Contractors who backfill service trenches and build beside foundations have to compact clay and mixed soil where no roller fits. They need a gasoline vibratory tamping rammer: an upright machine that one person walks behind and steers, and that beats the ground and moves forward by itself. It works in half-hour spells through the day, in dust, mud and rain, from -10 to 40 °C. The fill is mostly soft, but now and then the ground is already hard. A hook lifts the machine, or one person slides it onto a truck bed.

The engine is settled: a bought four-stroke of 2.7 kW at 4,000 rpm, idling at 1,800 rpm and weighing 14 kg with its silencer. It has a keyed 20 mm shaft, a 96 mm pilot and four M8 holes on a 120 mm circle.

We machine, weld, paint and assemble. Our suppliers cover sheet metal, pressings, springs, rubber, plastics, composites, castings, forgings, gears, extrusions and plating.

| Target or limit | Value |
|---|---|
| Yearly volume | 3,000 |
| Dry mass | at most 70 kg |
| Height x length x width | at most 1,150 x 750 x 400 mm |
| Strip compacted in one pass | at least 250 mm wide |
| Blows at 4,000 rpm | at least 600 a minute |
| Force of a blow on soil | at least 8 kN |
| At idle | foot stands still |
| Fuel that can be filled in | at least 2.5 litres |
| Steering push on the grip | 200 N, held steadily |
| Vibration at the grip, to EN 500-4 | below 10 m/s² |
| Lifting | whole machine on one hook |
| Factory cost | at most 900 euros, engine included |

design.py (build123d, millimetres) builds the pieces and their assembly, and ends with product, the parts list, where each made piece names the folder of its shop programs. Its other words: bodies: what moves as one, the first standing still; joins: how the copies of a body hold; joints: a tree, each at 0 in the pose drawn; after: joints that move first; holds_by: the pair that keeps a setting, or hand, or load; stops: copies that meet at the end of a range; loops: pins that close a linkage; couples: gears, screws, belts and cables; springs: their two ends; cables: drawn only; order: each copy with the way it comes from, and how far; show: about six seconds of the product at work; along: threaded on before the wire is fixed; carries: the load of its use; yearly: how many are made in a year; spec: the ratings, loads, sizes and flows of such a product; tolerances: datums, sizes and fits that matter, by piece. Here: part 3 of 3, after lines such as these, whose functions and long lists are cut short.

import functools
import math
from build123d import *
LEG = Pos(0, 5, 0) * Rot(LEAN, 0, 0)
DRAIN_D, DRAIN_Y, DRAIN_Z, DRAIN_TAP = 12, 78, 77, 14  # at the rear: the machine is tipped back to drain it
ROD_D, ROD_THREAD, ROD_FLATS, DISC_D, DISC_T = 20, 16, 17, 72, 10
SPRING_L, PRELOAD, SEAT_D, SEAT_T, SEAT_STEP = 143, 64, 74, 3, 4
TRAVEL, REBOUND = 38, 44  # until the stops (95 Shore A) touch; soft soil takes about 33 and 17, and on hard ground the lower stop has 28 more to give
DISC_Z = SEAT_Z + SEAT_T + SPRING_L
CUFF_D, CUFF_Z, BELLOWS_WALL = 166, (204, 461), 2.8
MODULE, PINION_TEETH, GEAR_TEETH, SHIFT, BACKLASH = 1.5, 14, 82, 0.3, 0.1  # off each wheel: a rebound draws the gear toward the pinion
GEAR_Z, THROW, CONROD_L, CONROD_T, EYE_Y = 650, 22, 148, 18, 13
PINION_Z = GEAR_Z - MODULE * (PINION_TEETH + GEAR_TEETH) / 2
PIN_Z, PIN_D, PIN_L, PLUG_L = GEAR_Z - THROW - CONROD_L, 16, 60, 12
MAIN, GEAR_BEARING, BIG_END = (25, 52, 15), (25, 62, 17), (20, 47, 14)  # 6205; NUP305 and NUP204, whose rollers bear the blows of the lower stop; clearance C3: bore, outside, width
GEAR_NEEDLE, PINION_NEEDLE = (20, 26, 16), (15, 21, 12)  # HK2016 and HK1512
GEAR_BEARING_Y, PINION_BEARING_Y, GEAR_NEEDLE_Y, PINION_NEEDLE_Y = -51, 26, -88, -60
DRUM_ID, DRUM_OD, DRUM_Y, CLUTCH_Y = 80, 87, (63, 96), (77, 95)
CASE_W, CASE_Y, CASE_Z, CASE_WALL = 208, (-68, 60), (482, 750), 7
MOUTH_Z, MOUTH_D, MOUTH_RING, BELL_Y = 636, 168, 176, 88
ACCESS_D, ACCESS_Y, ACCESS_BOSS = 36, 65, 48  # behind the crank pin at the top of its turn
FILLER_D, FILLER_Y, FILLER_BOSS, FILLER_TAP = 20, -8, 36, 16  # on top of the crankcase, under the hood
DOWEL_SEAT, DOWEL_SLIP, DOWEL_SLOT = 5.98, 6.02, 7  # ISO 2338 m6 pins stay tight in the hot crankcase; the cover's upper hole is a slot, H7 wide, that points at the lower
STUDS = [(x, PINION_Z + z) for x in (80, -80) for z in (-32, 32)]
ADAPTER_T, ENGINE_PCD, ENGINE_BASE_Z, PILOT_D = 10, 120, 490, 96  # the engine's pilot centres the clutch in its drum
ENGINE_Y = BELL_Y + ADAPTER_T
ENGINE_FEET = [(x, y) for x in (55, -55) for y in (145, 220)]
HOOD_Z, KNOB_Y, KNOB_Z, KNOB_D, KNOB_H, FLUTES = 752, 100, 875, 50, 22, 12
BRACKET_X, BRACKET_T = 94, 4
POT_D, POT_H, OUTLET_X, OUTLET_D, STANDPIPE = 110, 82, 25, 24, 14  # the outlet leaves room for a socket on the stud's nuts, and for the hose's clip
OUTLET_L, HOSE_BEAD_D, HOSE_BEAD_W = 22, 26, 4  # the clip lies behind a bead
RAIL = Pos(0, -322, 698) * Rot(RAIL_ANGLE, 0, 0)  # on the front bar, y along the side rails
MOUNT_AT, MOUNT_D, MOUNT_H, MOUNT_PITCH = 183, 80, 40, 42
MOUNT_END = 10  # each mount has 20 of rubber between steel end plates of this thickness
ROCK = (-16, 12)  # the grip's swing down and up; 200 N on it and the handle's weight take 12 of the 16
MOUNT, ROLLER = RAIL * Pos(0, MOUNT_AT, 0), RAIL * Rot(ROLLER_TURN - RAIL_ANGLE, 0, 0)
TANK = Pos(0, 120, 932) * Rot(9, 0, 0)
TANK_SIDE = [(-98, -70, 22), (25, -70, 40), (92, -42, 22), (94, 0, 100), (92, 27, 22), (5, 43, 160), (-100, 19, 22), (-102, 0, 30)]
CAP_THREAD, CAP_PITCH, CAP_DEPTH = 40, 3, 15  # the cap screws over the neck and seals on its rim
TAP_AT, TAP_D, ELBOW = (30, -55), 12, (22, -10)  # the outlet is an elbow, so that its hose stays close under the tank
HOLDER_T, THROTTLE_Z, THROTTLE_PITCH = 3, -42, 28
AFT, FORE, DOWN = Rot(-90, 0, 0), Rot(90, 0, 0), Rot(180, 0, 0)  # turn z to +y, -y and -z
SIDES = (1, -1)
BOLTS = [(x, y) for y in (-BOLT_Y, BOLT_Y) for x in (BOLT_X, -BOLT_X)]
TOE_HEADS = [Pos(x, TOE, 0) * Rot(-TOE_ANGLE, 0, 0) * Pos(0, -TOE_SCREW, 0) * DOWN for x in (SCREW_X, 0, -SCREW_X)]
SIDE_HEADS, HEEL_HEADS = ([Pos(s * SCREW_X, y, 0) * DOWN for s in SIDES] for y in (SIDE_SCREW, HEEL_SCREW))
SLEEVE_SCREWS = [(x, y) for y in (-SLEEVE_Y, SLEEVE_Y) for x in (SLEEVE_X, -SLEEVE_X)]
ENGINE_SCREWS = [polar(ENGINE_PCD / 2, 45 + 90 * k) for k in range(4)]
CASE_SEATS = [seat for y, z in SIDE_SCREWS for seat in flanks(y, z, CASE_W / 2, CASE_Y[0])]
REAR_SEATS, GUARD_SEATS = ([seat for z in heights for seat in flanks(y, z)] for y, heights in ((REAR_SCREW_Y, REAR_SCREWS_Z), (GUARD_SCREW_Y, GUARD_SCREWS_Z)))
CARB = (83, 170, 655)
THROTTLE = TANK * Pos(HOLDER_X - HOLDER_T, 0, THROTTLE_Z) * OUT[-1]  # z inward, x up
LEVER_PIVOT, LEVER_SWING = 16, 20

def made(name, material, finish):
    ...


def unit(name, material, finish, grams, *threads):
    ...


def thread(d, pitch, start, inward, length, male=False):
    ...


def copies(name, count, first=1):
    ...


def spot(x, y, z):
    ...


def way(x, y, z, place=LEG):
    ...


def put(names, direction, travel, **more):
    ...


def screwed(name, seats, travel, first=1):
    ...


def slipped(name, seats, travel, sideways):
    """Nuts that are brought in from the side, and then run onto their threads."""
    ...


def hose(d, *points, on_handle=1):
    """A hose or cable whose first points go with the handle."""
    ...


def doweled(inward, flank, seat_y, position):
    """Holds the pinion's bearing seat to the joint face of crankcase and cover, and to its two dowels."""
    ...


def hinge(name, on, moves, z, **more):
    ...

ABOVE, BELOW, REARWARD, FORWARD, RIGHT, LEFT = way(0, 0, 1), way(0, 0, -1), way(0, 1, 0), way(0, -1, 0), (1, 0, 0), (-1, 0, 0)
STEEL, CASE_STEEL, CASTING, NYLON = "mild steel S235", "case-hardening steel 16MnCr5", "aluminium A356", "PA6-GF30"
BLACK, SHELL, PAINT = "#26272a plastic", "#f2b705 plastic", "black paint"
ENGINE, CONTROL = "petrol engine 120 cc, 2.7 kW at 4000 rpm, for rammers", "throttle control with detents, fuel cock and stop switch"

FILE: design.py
STANDARD = {
    "Crank screw": "ISO4762 M10x20", "Clutch nut": "ISO4035 M12x1.25", "Main bearing outer": "BEARING 6205", "Main bearing inner": "BEARING 6205",
    "Cover O-ring": f"ORING {MOUTH_RING}x3", "Tube O-ring": "ORING 96x2.5", "Bottom O-ring": "ORING 80x2.5", "Filter stud": "ROD M8x150", "Filter nut": "ISO7040 M8", "Knob washer": "DIN137 M8", "Insert": "INSERT M8x12",
    "Wing nut": "DIN315 M8", "Filter washer": "ISO7089 M8", "Sleeve washer": "ISO7089 M8",
    "Front bolt": "ISO10642 M12x90", "Rear bolt": "ISO10642 M12x140", "Plate screw": "ISO10642 M8x40", "Heel screw": "ISO10642 M8x45", "Plate nut": "ISO7040 M8", "Bottom screw": "ISO10642 M8x25",
    "Sleeve screw": "ISO10642 M8x45", "Sleeve nut": "ISO7040 M8", "Guide screw": "ISO4762 M10x30", "Cover screw": "ISO4762 M8x30", "Dowel": "ISO2338 6x16", "Stud": "ROD M10x45", "Stud nut": "ISO7040 M10",
    "Engine screw": "ISO10642 M8x25", "Guard screw": "ISO4762 M8x16", "Bracket screw": "ISO4762 M8x16", "Mount screw": "ISO4762 M8x12", "Side nut": "ISO7040 M6",
    "Roller screw": "ISO4762 M6x30", "Roller nut": "ISO7040 M6", "Tank nut": "ISO7040 M6", "Throttle screw": "ISO4762 M6x16"}
WELDED_ON = ["Hoop-1", "Coupler-1", *copies("Mount plate", 2), *copies("Tank holder", 2), *copies("Stop pin", 2)]

LOCKED = {"Piston head-1": ["Piston rod-1"], "Crank gear-1": ["Crank screw-1"], "Engine shaft-1": ["Clutch nut-1"], "Spring tube-1": copies("Bottom screw", 6), "Engine-1": copies("Engine screw", 4) + copies("Guard screw", 4), "Throttle body-1": copies("Throttle screw", 2),
          "Crankcase-1": [*copies("Guide screw", 4), *copies("Cover screw", 4), *copies("Bracket screw", 4), *copies("Stud", 4), *copies("Side screw", 6)],
          **{half: copies("Mount screw", 2, 2 * k + 1) for k, half in enumerate(copies("Shock mount inner", 2) + copies("Shock mount outer", 2))}}
HALF_TURN = 180 * GEAR_TEETH / PINION_TEETH  # of the crank, at the engine
TANK_UP, TANK_DOWN = way(0, 0, 1, TANK), way(0, 0, -1, TANK)

product = {
    "name": "Gasoline vibratory tamping rammer",
    "yearly": 3000,
    "pieces": {
        **made("Crankcase", CASTING, "aluminium"), **made("Front cover", CASTING, "aluminium"), **made("Guide tube", "cast iron", PAINT), **made("Spring tube", CASTING, "aluminium"),
        **made("Crank gear", CASE_STEEL, "steel"), **made("Pinion shaft", CASE_STEEL, "steel"), **made("Piston pin", CASE_STEEL, "steel"),
        **made("Connecting rod", "aluminium 6061-T6", "aluminium"), **made("Piston head", "aluminium 7075-T6", "aluminium"), **made("Pin plug", "acetal (POM)", "white plastic"),
        **made("Piston rod", "alloy steel 42CrMo4", "steel"), **made("Spring seat", "steel C45", "steel"),
        **made("Outer spring", "spring steel", "blackened steel"), **made("Inner spring", "spring steel", "blackened steel"),
        **made("Upper stop", "TPU", "#c8742a plastic"), **made("Lower stop", "TPU", "#c8742a plastic"), **made("Bottom cover", STEEL, "zinc steel"),
        **made("Sleeve", NYLON, BLACK), **made("Bellows", "rubber NBR", "black rubber"), **made("Foot", "HDPE", BLACK), **made("Ground plate", "structural steel S355", "dark grey paint"), **made("Grab handle", CASTING, PAINT),
        **{name: piece for kind in ("Front", "Rear", "Plate", "Heel", "Sleeve") for name, piece in made(f"{kind} spacer", "structural steel S355", "zinc steel").items()},
        **made("Engine adapter", STEEL, "zinc steel"), **made("Engine guard", STEEL, PAINT), **made("Handle bracket", STEEL, PAINT),
        **made("Right cover", NYLON, SHELL), **made("Left cover", NYLON, SHELL), **made("Rear cover", NYLON, BLACK), **made("Hood", "PP", SHELL), **made("Filter housing", "PP", BLACK), **made("Filter lid", "PP", BLACK), **made("Knob", NYLON, BLACK),
        **made("Handle", STEEL, PAINT), **made("Hoop", STEEL, PAINT), **made("Coupler", STEEL, PAINT), **made("Mount plate", STEEL, PAINT), **made("Tank holder", STEEL, PAINT),
        **made("Stop pin", STEEL, PAINT), **made("Stop buffer", "TPU", BLACK), **made("Roller half", "PA6", BLACK), **made("Tank", "HDPE", "#55585c plastic"), **made("Filler neck", "HDPE", "#55585c plastic"), **made("Tank spacer", STEEL, "zinc steel"),
        **{name: {"bought": size} for name, size in STANDARD.items()},
        "Engine": unit(ENGINE, "cast aluminium", "aluminium", 11000, *[thread(8, 1.25, (x, ENGINE_Y, PINION_Z + z), (0, 1, 0), 18) for x, z in ENGINE_SCREWS], *[thread(8, 1.25, (x, y, ENGINE_BASE_Z), (0, 0, 1), 16) for x, y in ENGINE_FEET]),
        "Engine covers": unit(ENGINE, "pressed steel", PAINT, 1900), "Silencer": unit(ENGINE, "aluminised steel", "steel", 900),
        "Engine shaft": unit(ENGINE, "forged steel", "steel", 160, thread(12, 1.25, (0, 0, CLUTCH_Y[0] - 8), (0, 0, 1), 9, True)),
        "Key": unit("square-ended key, 6 mm, 14 long", "steel C45", "steel", 4),
        "Clutch": unit("centrifugal clutch 80 mm, three lined shoes, engages at 2500 rpm", "steel", "steel", 480),
        "Bore circlip": unit("circlip for a 52 mm bore, DIN 472", "spring steel", "blackened spring steel", 9),
        "Eye circlip": unit("circlip for a 47 mm bore, DIN 472", "spring steel", "blackened spring steel", 7),
        "Shaft circlip": unit("circlip for a 25 mm shaft, DIN 471", "spring steel", "blackened spring steel", 2),
        "Gear circlip": unit("circlip for a 62 mm bore, DIN 472", "spring steel", "blackened spring steel", 11),
        "Crank washer": unit("thick washer 10.5 x 28 x 4, DIN 6340", "steel, hardened", "blackened steel", 16),
        "Plate washer": unit("large washer ISO7093 M8, 8.4 x 24 x 2", "steel", "zinc steel", 6),
        "Rod bush": unit("bronze bush 20 x 23 x 20, ISO 4379", "phosphor bronze", "bronze", 18),
        **{name: unit("cylindrical roller bearing NUP305 C3, 25 x 62 x 17", "bearing steel 100Cr6", "bright steel", grams) for name, grams in (("Gear bearing outer", 180), ("Gear bearing inner", 70))},
        **{name: unit("cylindrical roller bearing NUP204 C3, 20 x 47 x 14", "bearing steel 100Cr6", "bright steel", grams) for name, grams in (("Big end outer", 85), ("Big end inner", 35))},
        **{name: unit("needle roller bearing HK2016", "bearing steel 100Cr6", "bright steel", 9) for name in ("Gear needle cup", "Gear needles")},
        **{name: unit("needle roller bearing HK1512", "bearing steel 100Cr6", "bright steel", 5.5) for name in ("Pinion needle cup", "Pinion needles")},
        "Shaft seal": unit("rotary shaft seal 35 x 52 x 7, type A, FKM", "rubber FKM", "black rubber", 18),
        "Band clamp": unit("T-bolt band clamp 168 to 176 x 20", "stainless steel 304", "stainless steel", 150),
        "Sight plug": unit("oil sight plug M16x1.5 with seal", "brass", "brass", 25, thread(16, 1.5, (0, 0, 0), (0, 0, -1), 12, True)),
        "Filler plug": unit("screw plug DIN910 M20x1.5 with seal", "steel", "zinc steel", 67, thread(FILLER_D, 1.5, (0, 0, 0), (0, 0, -1), 14, True)),
        "Drain plug": unit("taper screw plug DIN906 M12x1.5", "steel", "zinc steel", 7, thread(DRAIN_D, 1.5, (0, 0, 0), (0, 0, -1), 10, True)),
        "Crank plug": unit("screw plug M36x1.5 with O-ring", "aluminium", "aluminium", 45, thread(ACCESS_D, 1.5, (0, 0, 0), (0, 0, -1), 12, True)),
        **{name: unit("rubber buffer mount 80 x 40, 70 Shore A, 4.2 Nm a degree, two M8 holes in each 10 mm end plate", "rubber NR", "black rubber", 440, *[thread(8, 1.25, (0, s * MOUNT_PITCH / 2, 0), (0, 0, 1), MOUNT_END) for s in SIDES])
           for name in ("Shock mount inner", "Shock mount outer")},
        "Air filter": unit("pleated air filter element 96 x 76 x 60, with a foam seal", "paper", "#e8d9a8 plastic", 70),
        "Filter seal": unit("rubber sealing washer 7.6 x 24 x 3", "rubber NBR", "black rubber", 1.5),
        "Fuel cap": unit("vented fuel cap M40x3 with NBR gasket", "PA6", BLACK, 20, thread(CAP_THREAD, CAP_PITCH, (0, 0, 0), (0, 0, -1), CAP_DEPTH)),
        "Tank outlet": unit("push-in elbow tank outlet with strainer, hole 12, hose 4.8", "rubber NBR", "black rubber", 4),
        "Tank plug": unit("spin-weld plug for an 8 mm hole", "HDPE", "#55585c plastic", 1.5),
        "Throttle body": unit(CONTROL, "PA6", BLACK, 110, *[thread(6, 1, (0, s * THROTTLE_PITCH / 2, 0), (0, 0, 1), 16) for s in SIDES]),
        "Throttle lever": unit(CONTROL, "PA6", "#c0281e plastic", 15),
        **{name: unit(f"hex flange bolt M6 x {length}, class 8.8, zinc plated, DIN 6921", "steel, class 8.8", "zinc steel", 8, thread(6, 1, (0, 0, -2), (0, 0, -1), length - 2, True))
           for name, length in (("Side screw", 16), ("Tank screw", 20))},
        "Foot nut": unit("serrated flange nut M12, class 10, zinc plated, DIN 6923", "steel", "zinc steel", 22, thread(12, 1.75, (0, 0, 0), (0, 0, 1), 12)),
    },
    "bodies": {
        "frame": ["Crankcase-1"],
        "engine shaft": ["Engine shaft-1", "Key-1", "Clutch-1", "Clutch nut-1"],
        "pinion": ["Pinion shaft-1", "Main bearing inner-1", "Shaft circlip-2", "Pinion needles-1"],
        "crank": ["Crank gear-1", "Gear bearing inner-1", "Shaft circlip-1", "Gear needles-1", "Big end inner-1", "Crank washer-1", "Crank screw-1"],
        "connecting rod": ["Connecting rod-1", "Big end outer-1", "Eye circlip-1"],
        "piston": ["Piston head-1", "Piston pin-1", *copies("Pin plug", 2), "Piston rod-1", "Upper stop-1", "Lower stop-1", *copies("Outer spring", 2), *copies("Inner spring", 2)],
        "foot": ["Spring tube-1", "Rod bush-1", *copies("Spring seat", 2), "Drain plug-1", "Bottom cover-1", "Bottom O-ring-1", "Tube O-ring-2", "Sleeve-1", "Sight plug-1", "Band clamp-1", "Foot-1", "Ground plate-1", "Grab handle-1", *copies("Front bolt", 2), *copies("Rear bolt", 2), *copies("Foot nut", 4),
                 *copies("Plate screw", 5), *copies("Heel screw", 2), *copies("Plate nut", 7), *copies("Bottom screw", 6), *copies("Sleeve screw", 4), *copies("Sleeve nut", 4),
                 *copies("Front spacer", 2), *copies("Rear spacer", 2), *copies("Plate spacer", 5), *copies("Heel spacer", 2), *copies("Plate washer", 7), *copies("Sleeve washer", 4), *copies("Sleeve spacer", 4)],
        "handle": ["Handle-1", *WELDED_ON, *copies("Shock mount outer", 2), *copies("Mount screw", 4, 5), *copies("Stop buffer", 2), "Tank-1", "Filler neck-1", *copies("Tank spacer", 4), "Fuel cap-1", "Tank outlet-1", "Tank plug-1", *copies("Tank screw", 4), *copies("Tank nut", 4), "Throttle body-1", *copies("Throttle screw", 2)],
        "roller": [*copies("Roller half", 2), *copies("Roller screw", 4), *copies("Roller nut", 4)],
        "lever": ["Throttle lever-1"],
    },
    "joins": [
        *[[a, b, "press"] for a, b in (("Gear bearing outer-1", "Front cover-1"), ("Main bearing outer-1", "Crankcase-1"), ("Gear bearing inner-1", "Crank gear-1"), ("Main bearing inner-1", "Pinion shaft-1"),
                                       ("Big end outer-1", "Connecting rod-1"), ("Rod bush-1", "Spring tube-1"), ("Gear needle cup-1", "Front cover-1"), ("Pinion needle cup-1", "Front cover-1"), ("Shaft seal-1", "Crankcase-1"),
                                       ("Pin plug-1", "Piston head-1"), ("Pin plug-2", "Piston head-1"), ("Upper stop-1", "Piston rod-1"), ("Tank outlet-1", "Tank-1"))],
        *[[name, "Crankcase-1", "press"] for name in copies("Dowel", 4)], *[[name, f"{work}-1", "press"] for work in ("Sleeve", "Tank") for name in copies(f"{work} spacer", 4)],
        ["Insert-1", "Knob-1", "press"],  # melted in
        *[[name, "Handle-1", "weld"] for name in WELDED_ON],  # MAG
        ["Tank plug-1", "Tank-1", "weld"], ["Filler neck-1", "Tank-1", "weld"],  # by friction
        *[[f"Stop pin-{k}", f"Mount plate-{k}", "weld"] for k in (1, 2)], *[[f"Stop buffer-{k}", f"Stop pin-{k}", "snap"] for k in (1, 2)],
        *[[a, b, "snap"] for a, b in (("Gear circlip-1", "Front cover-1"), ("Bore circlip-1", "Crankcase-1"), ("Shaft circlip-1", "Crank gear-1"), ("Shaft circlip-2", "Pinion shaft-1"), ("Lower stop-1", "Piston rod-1"),
                                      ("Eye circlip-1", "Connecting rod-1"))],
        ["Band clamp-1", "Sleeve-1", "clamp"],  # with the bellows' lower cuff between them
        ["Band clamp-2", "Bellows-1", "clamp"], ["Bellows-1", "Guide tube-1", "press"],  # the cuff is stretched over the collar, and the band holds it there
        *[[screw, work, "glue"] for work, screws in LOCKED.items() for screw in screws],  # the threads hold; thread locker keeps them from shaking loose
    ],
    "joints": [
        hinge("engine", "frame", "engine shaft", PINION_Z), hinge("pinion", "frame", "pinion", PINION_Z), hinge("crank", "frame", "crank", GEAR_Z), hinge("big end", "crank", "connecting rod", GEAR_Z - THROW),
        {"name": "stroke", "type": "slide", "on": "frame", "moves": "piston", "at": spot(0, 0, PIN_Z), "axis": ABOVE, "range": [0, 2 * THROW]},
        # Only the bellows keeps the foot from turning. The springs give at every angle of the crank, and it is the frame that jumps while the foot is on the ground
        {"name": "spring", "type": "slide", "on": "piston", "moves": "foot", "at": spot(0, 0, DISC_Z), "axis": ABOVE, "range": [-REBOUND, TRAVEL], "after": {"engine": HALF_TURN}},
        # Both rubber mounts twist, at 8.4 Nm a degree together, and bring the handle back; they also shear a millimetre or so
        {"name": "handle", "type": "hinge", "on": "frame", "moves": "handle", "at": MOUNT.position, "axis": RIGHT, "range": list(ROCK), "holds_by": ["Shock mount inner-1", "Shock mount outer-1"]},
        {"name": "roller", "type": "hinge", "on": "handle", "moves": "roller", "at": RAIL.position, "axis": RIGHT},
        {"name": "throttle", "type": "hinge", "on": "handle", "moves": "lever", "at": (THROTTLE * Pos(LEVER_PIVOT, 0)).position, "axis": RIGHT, "range": [-2 * LEVER_SWING, 0], "holds_by": ["Throttle body-1", "Throttle lever-1"]},
    ],
    "loops": [{"between": ["connecting rod", "piston"], "at": spot(0, 0, PIN_Z), "axis": REARWARD}],
    "couples": [{"follows": "pinion", "drive": "engine", "friction": True, "ratio": 1, "between": ["Pinion shaft-1", "Clutch-1"]},  # the shoes grip from 2,500 rpm and let go at idle
                {"follows": "crank", "drive": "pinion", "ratio": -PINION_TEETH / GEAR_TEETH, "between": ["Crank gear-1", "Pinion shaft-1"]}],
    "stops": [{"joint": "spring", "at": -REBOUND, "between": ["Upper stop-1", "Spring seat-1"]}, {"joint": "spring", "at": TRAVEL, "between": ["Lower stop-1", "Spring seat-2"]},
              *[{"joint": "handle", "at": angle, "between": ["Stop buffer-1", "Handle bracket-1"]} for angle in ROCK]],
    "springs": [*[{"copy": f"{name}-{k}", "from": ["piston", spot(0, 0, disc + s * step)], "to": ["foot", spot(0, 0, disc + s * (SPRING_L - step))]}
                  for name, step in (("Outer spring", 0), ("Inner spring", SEAT_STEP)) for k, disc, s in ((1, DISC_Z + DISC_T, 1), (2, DISC_Z, -1))],
                {"copy": "Bellows-1", "from": ["frame", spot(0, 0, CUFF_Z[1])], "to": ["foot", spot(0, 0, CUFF_Z[0])]}],  # a seal that folds, with next to no spring force
    "cables": [  # each hose is pushed over its nipple and held by a spring clip
        hose(9, (TANK * Pos(TAP_AT[0] + ELBOW[0], TAP_AT[1], TANK_SIDE[0][1] + ELBOW[1]), RIGHT), (THROTTLE * Pos(-22, 0, 22), RIGHT), on_handle=2),  # tank to fuel cock
        # From the control to the engine all hang in a bow, with slack for the handle's whole swing
        hose(9, (THROTTLE * Pos(-22, -8, 14), way(0, -1, -0.4, TANK)), (LEG * Pos(104, 145, 775), BELOW), (LEG * Pos(CARB[0] + 8, CARB[1] + 15, CARB[2] + 17), BELOW)),  # fuel cock to carburettor
        hose(5, (THROTTLE * Pos(0, -24, 18), way(0, -1, -0.4, TANK)), (LEG * Pos(84, 142, 790), BELOW), (LEG * Pos(CARB[0] - 10, CARB[1] + 15, CARB[2] + 17), BELOW)),  # throttle cable
        *[hose(3, (THROTTLE * Pos(-8 - k, -24, 20), way(0, -1, -0.6, TANK)), (LEG * Pos(70 - k, 172, 790), BELOW), (LEG * Pos(40 - k, 250, 699), BELOW)) for k in (0, 4)],  # stop switch to ignition and to earth
        hose(28, (LEG * Pos(OUTLET_X, KNOB_Y, CASE_Z[1] + BRACKET_T - OUTLET_L), BELOW), (LEG * Pos(66, KNOB_Y + 4, 696), way(1, 0, -0.8)), (LEG * Pos(CARB[0], CARB[1] - 22, CARB[2]), REARWARD), on_handle=0),  # intake
    ],
    "carries": [{"on": ["Hoop-1"], "newtons": 600, "way": (0, 0, 1)}, {"on": ["Handle-1"], "newtons": 200}],  # lifted by its hoop; steered by its handle
    "spec": {"size": [660, 345, 1005], "grams": 61100, "hot": {"Silencer-1": 450, "Engine-1": 120, "Engine covers-1": 120},  # the covers' figure is the heat shield's; the fan shroud stays cool
             "loads": [{"joint": "pinion", "newton_metres": 7}],
             "work": [{"drive": "engine", "by": "motor", "out": "crank", "travel": 360 * PINION_TEETH / GEAR_TEETH, "newtons": 100_000 / math.tau, "rated": 6500}]},  # 100 J a blow
    "tolerances": {"Crankcase": doweled(4, 0, PINION_BEARING_Y + MAIN[2] / 2, 0.04), "Front cover": doweled(-4, DOWEL_SLIP / 2, PINION_NEEDLE_Y + PINION_NEEDLE[2] / 2, 0.03)},
    "order": [
        {"put": ["Crankcase-1"]}, put(copies("Dowel", 2), FORWARD, 20), put(copies("Dowel", 2, 3) + copies("Stud", 4), REARWARD, 30), put("Cover O-ring-1", FORWARD, 10),
        put(["Main bearing outer-1", "Main bearing inner-1"], REARWARD, 70), put("Bore circlip-1", REARWARD, 55), put("Shaft seal-1", REARWARD, 45),
        {"group": "guide", "steps": [{"put": ["Guide tube-1"]}, put("Tube O-ring-1", ABOVE, 55)]},
        put("@guide", BELOW, 60), put(copies("Guide screw", 4), BELOW, 35),
        {"group": "bellows", "steps": [{"put": ["Bellows-1"]}, put("Band clamp-1", BELOW, 30), put("Band clamp-2", ABOVE, 30)]}, put("@bellows", BELOW, 275),
        {"group": "rod", "steps": [{"put": ["Piston rod-1"]}, put("Lower stop-1", BELOW, 35), put("Upper stop-1", ABOVE, 250), put("Inner spring-1", ABOVE, 250), put("Outer spring-1", ABOVE, 250), put("Spring seat-1", ABOVE, 120)]},
        {"group": "connecting rod", "steps": [{"put": ["Connecting rod-1"]}, put(["Big end outer-1", "Big end inner-1"], REARWARD, 25), put("Eye circlip-1", REARWARD, 10)]},
        {"group": "leg", "steps": [
            {"put": ["Spring tube-1"]}, put("Rod bush-1", ABOVE, 25), put("Drain plug-1", REARWARD, 15), put("@rod", BELOW, 410), put("Piston head-1", ABOVE, 30),
            put(["Inner spring-2", "Outer spring-2"], BELOW, 160), put("Spring seat-2", BELOW, 20), put("Bottom O-ring-1", BELOW, 10), put("Bottom cover-1", BELOW, 20),  # a press brings it home against 2 kN of the springs
            put(copies("Bottom screw", 6), BELOW, 30), put("Tube O-ring-2", ABOVE, 410),
            {"group": "sleeve", "steps": [{"put": ["Sleeve-1"]}, put(copies("Sleeve spacer", 4), BELOW, 12)]}, put("@sleeve", ABOVE, 410), put(copies("Sleeve screw", 4), BELOW, 50),
            *[step for name in ("Sleeve washer", "Sleeve nut") for step in slipped(name, [LEG] * 4, 14, [way(x, y, 0) for x, y in SLEEVE_SCREWS])],
            put("Sight plug-1", REARWARD, 20), put("@connecting rod", ABOVE, 40), put("Piston pin-1", REARWARD, 80), put("Pin plug-1", REARWARD, 20), put("Pin plug-2", FORWARD, 20)]},
        put("@leg", BELOW, 470), put("Pinion shaft-1", REARWARD, 160), put("Shaft circlip-2", FORWARD, 100),
        {"group": "gear", "steps": [{"put": ["Crank gear-1"]}, put("Gear circlip-1", FORWARD, 65), put(["Gear bearing outer-1", "Gear bearing inner-1"], FORWARD, 60), put("Shaft circlip-1", FORWARD, 45)]},
        {"group": "cover", "steps": [{"put": ["Front cover-1"]}, put(["Gear needle cup-1", "Gear needles-1"], REARWARD, 65), put(["Pinion needle cup-1", "Pinion needles-1"], REARWARD, 20), put("@gear", REARWARD, 70)]},
        put("@cover", FORWARD, 90), put(copies("Cover screw", 4), FORWARD, 35),
        # With the crank at the top, a rod screwed into its pin through the access hole leads it into the big end; washer and screw then go straight in
        *[{"put": [name], "path": [way(0, lift, 0), way(0, 0, 2 * THROW), way(0, 90, 0)]} for name, lift in (("Crank washer-1", 8), ("Crank screw-1", 22))], put("Crank plug-1", REARWARD, 20),
        {"group": "engine", "steps": [{"put": ["Engine-1", "Engine covers-1", "Silencer-1", "Engine shaft-1"]}, put("Engine adapter-1", FORWARD, 40), put(copies("Engine screw", 4), FORWARD, 30), put("Key-1", BELOW, 8),
                                      put("Clutch-1", FORWARD, 35), put("Clutch nut-1", FORWARD, 12)]},
        put("@engine", REARWARD, 50), *slipped("Stud nut", [LEG * AFT] * 4, 16, [way(x, 0, 0) for x, z in STUDS]),
        {"group": "foot", "steps": [{"put": ["Foot-1"]}, *screwed("Plate spacer", TOE_HEADS + SIDE_HEADS, 30), *screwed("Heel spacer", HEEL_HEADS, 35), put("Ground plate-1", (0, 0, -1), 40),
                                    *screwed("Plate screw", TOE_HEADS + SIDE_HEADS, 45), *screwed("Heel screw", HEEL_HEADS, 50),
                                    *[step for name in ("Plate washer", "Plate nut") for step in screwed(name, [head * DOWN for head in TOE_HEADS + SIDE_HEADS + HEEL_HEADS], 25)],
                                    put(copies("Front spacer", 2) + copies("Rear spacer", 2), ABOVE, 70)]},
        put("@foot", BELOW, 30), put("Grab handle-1", REARWARD, 50), put(copies("Front bolt", 2) + copies("Rear bolt", 2), BELOW, 150), *slipped("Foot nut", [LEG] * 4, 26, [way(x, y, 0) for x, y in BOLTS]),
        {"group": "guard", "steps": [{"put": ["Rear cover-1"]}, put("Engine guard-1", BELOW, 100), *screwed("Side screw", [LEG * seat for seat in GUARD_SEATS], 25, 11), *screwed("Side nut", [LEG * seat * DOWN for seat in GUARD_SEATS], 30, 5)]},

        put("@guard", REARWARD, 200), put(copies("Guard screw", 4), BELOW, 20), put("Right cover-1", RIGHT, 30), put("Left cover-1", LEFT, 40), *screwed("Side screw", [LEG * seat for seat in CASE_SEATS + REAR_SEATS], 25),
        *[{"put": [f"Side nut-{k}"], "path": [way(0, 0, -11, LEG * seat), way(0, -32, 0), way(0, 0, 150)]} for k, seat in enumerate(REAR_SEATS, 1)],
        {"group": "stud", "steps": [{"put": ["Filter stud-1"]}, put("Filter nut-1", ABOVE, 140), put("Filter washer-1", BELOW, 30)]},
        {"group": "bracket", "steps": [{"put": ["Handle bracket-1"]}, put("Filter housing-1", ABOVE, 30), put("@stud", ABOVE, 100), put("Filter nut-2", BELOW, 30),  # a crowfoot holds the upper nut, and a socket tightens the lower
                                       *[put([f"Shock mount inner-{k}", f"Shock mount outer-{k}"], side, 20) for k, side in ((1, RIGHT), (2, LEFT))], put(copies("Mount screw", 2), LEFT, 20), put(copies("Mount screw", 2, 3), RIGHT, 20)]},
        put("@bracket", ABOVE, 40), put(copies("Bracket screw", 4), ABOVE, 100), put("Filler plug-1", ABOVE, 30),
        # One end of the tube is sprung aside to take the coupler, which is then slid back over the gap
        {"group": "handle", "steps": [{"put": ["Handle-1"]}, {"put": ["Coupler-1"], "along": "Handle-1"}, put("Hoop-1", way(0, 0, 1, RAIL), 30), put(["Mount plate-1", "Tank holder-1"], LEFT, 30), put(["Mount plate-2", "Tank holder-2"], RIGHT, 30),
                                      put(copies("Stop pin", 2), way(0, 0, -1, RAIL), 20), put("Stop buffer-1", LEFT, 30), put("Stop buffer-2", RIGHT, 30)]},
        {"put": ["@handle"], "path": [way(0, 0, -12), way(0, 40, 0), way(0, 0, 200)]}, put(copies("Mount screw", 2, 5), RIGHT, 45), put(copies("Mount screw", 2, 7), LEFT, 45),
        # Element, lid and hood pass under the hoop, as they do in service
        *[{"put": [name], "path": [way(0, 0, lift), way(0, -200, 0)]} for name, lift in (("Air filter-1", 132), ("Filter seal-1", 72), ("Wing nut-1", 70), ("Filter lid-1", 66))],
        {"put": ["Hood-1"], "path": [way(0, 0, 18), way(0, -100, 100), way(0, 0, 100)]}, put("Knob washer-1", ABOVE, 30),
        {"group": "knob", "steps": [{"put": ["Knob-1"]}, put("Insert-1", BELOW, 15)]}, put("@knob", ABOVE, 30),
        put("Roller half-1", way(0, 0, 1, ROLLER), 20), put("Roller half-2", way(0, 0, -1, ROLLER), 20), put(copies("Roller nut", 4), way(0, 0, -1, ROLLER), 25), put(copies("Roller screw", 4), way(0, 0, 1, ROLLER), 50),
        put(["Throttle body-1", "Throttle lever-1"], LEFT, 30), put(copies("Throttle screw", 2), RIGHT, 25),
        {"group": "tank", "steps": [{"put": ["Tank-1"]}, put("Filler neck-1", TANK_UP, 10), put(copies("Tank spacer", 4), TANK_UP, 12), put("Tank plug-1", way(0, 1, 0, TANK), 10), put("Tank outlet-1", TANK_DOWN, 10), put("Fuel cap-1", TANK_UP, 30)]},
        put("@tank", TANK_UP, 120), put(copies("Tank screw", 4), TANK_UP, 25), put(copies("Tank nut", 4), TANK_DOWN, 80),
    ],
    "show": [{"move": {"throttle": -2 * LEVER_SWING}, "seconds": 0.6}, *[{"move": {"engine": k * HALF_TURN, "spring": k % 2 * 30, "handle": k % 2 * 2}, "seconds": 0.45, "steady": True} for k in range(1, 11)],
             {"move": {"throttle": 0}, "seconds": 0.6}],
}
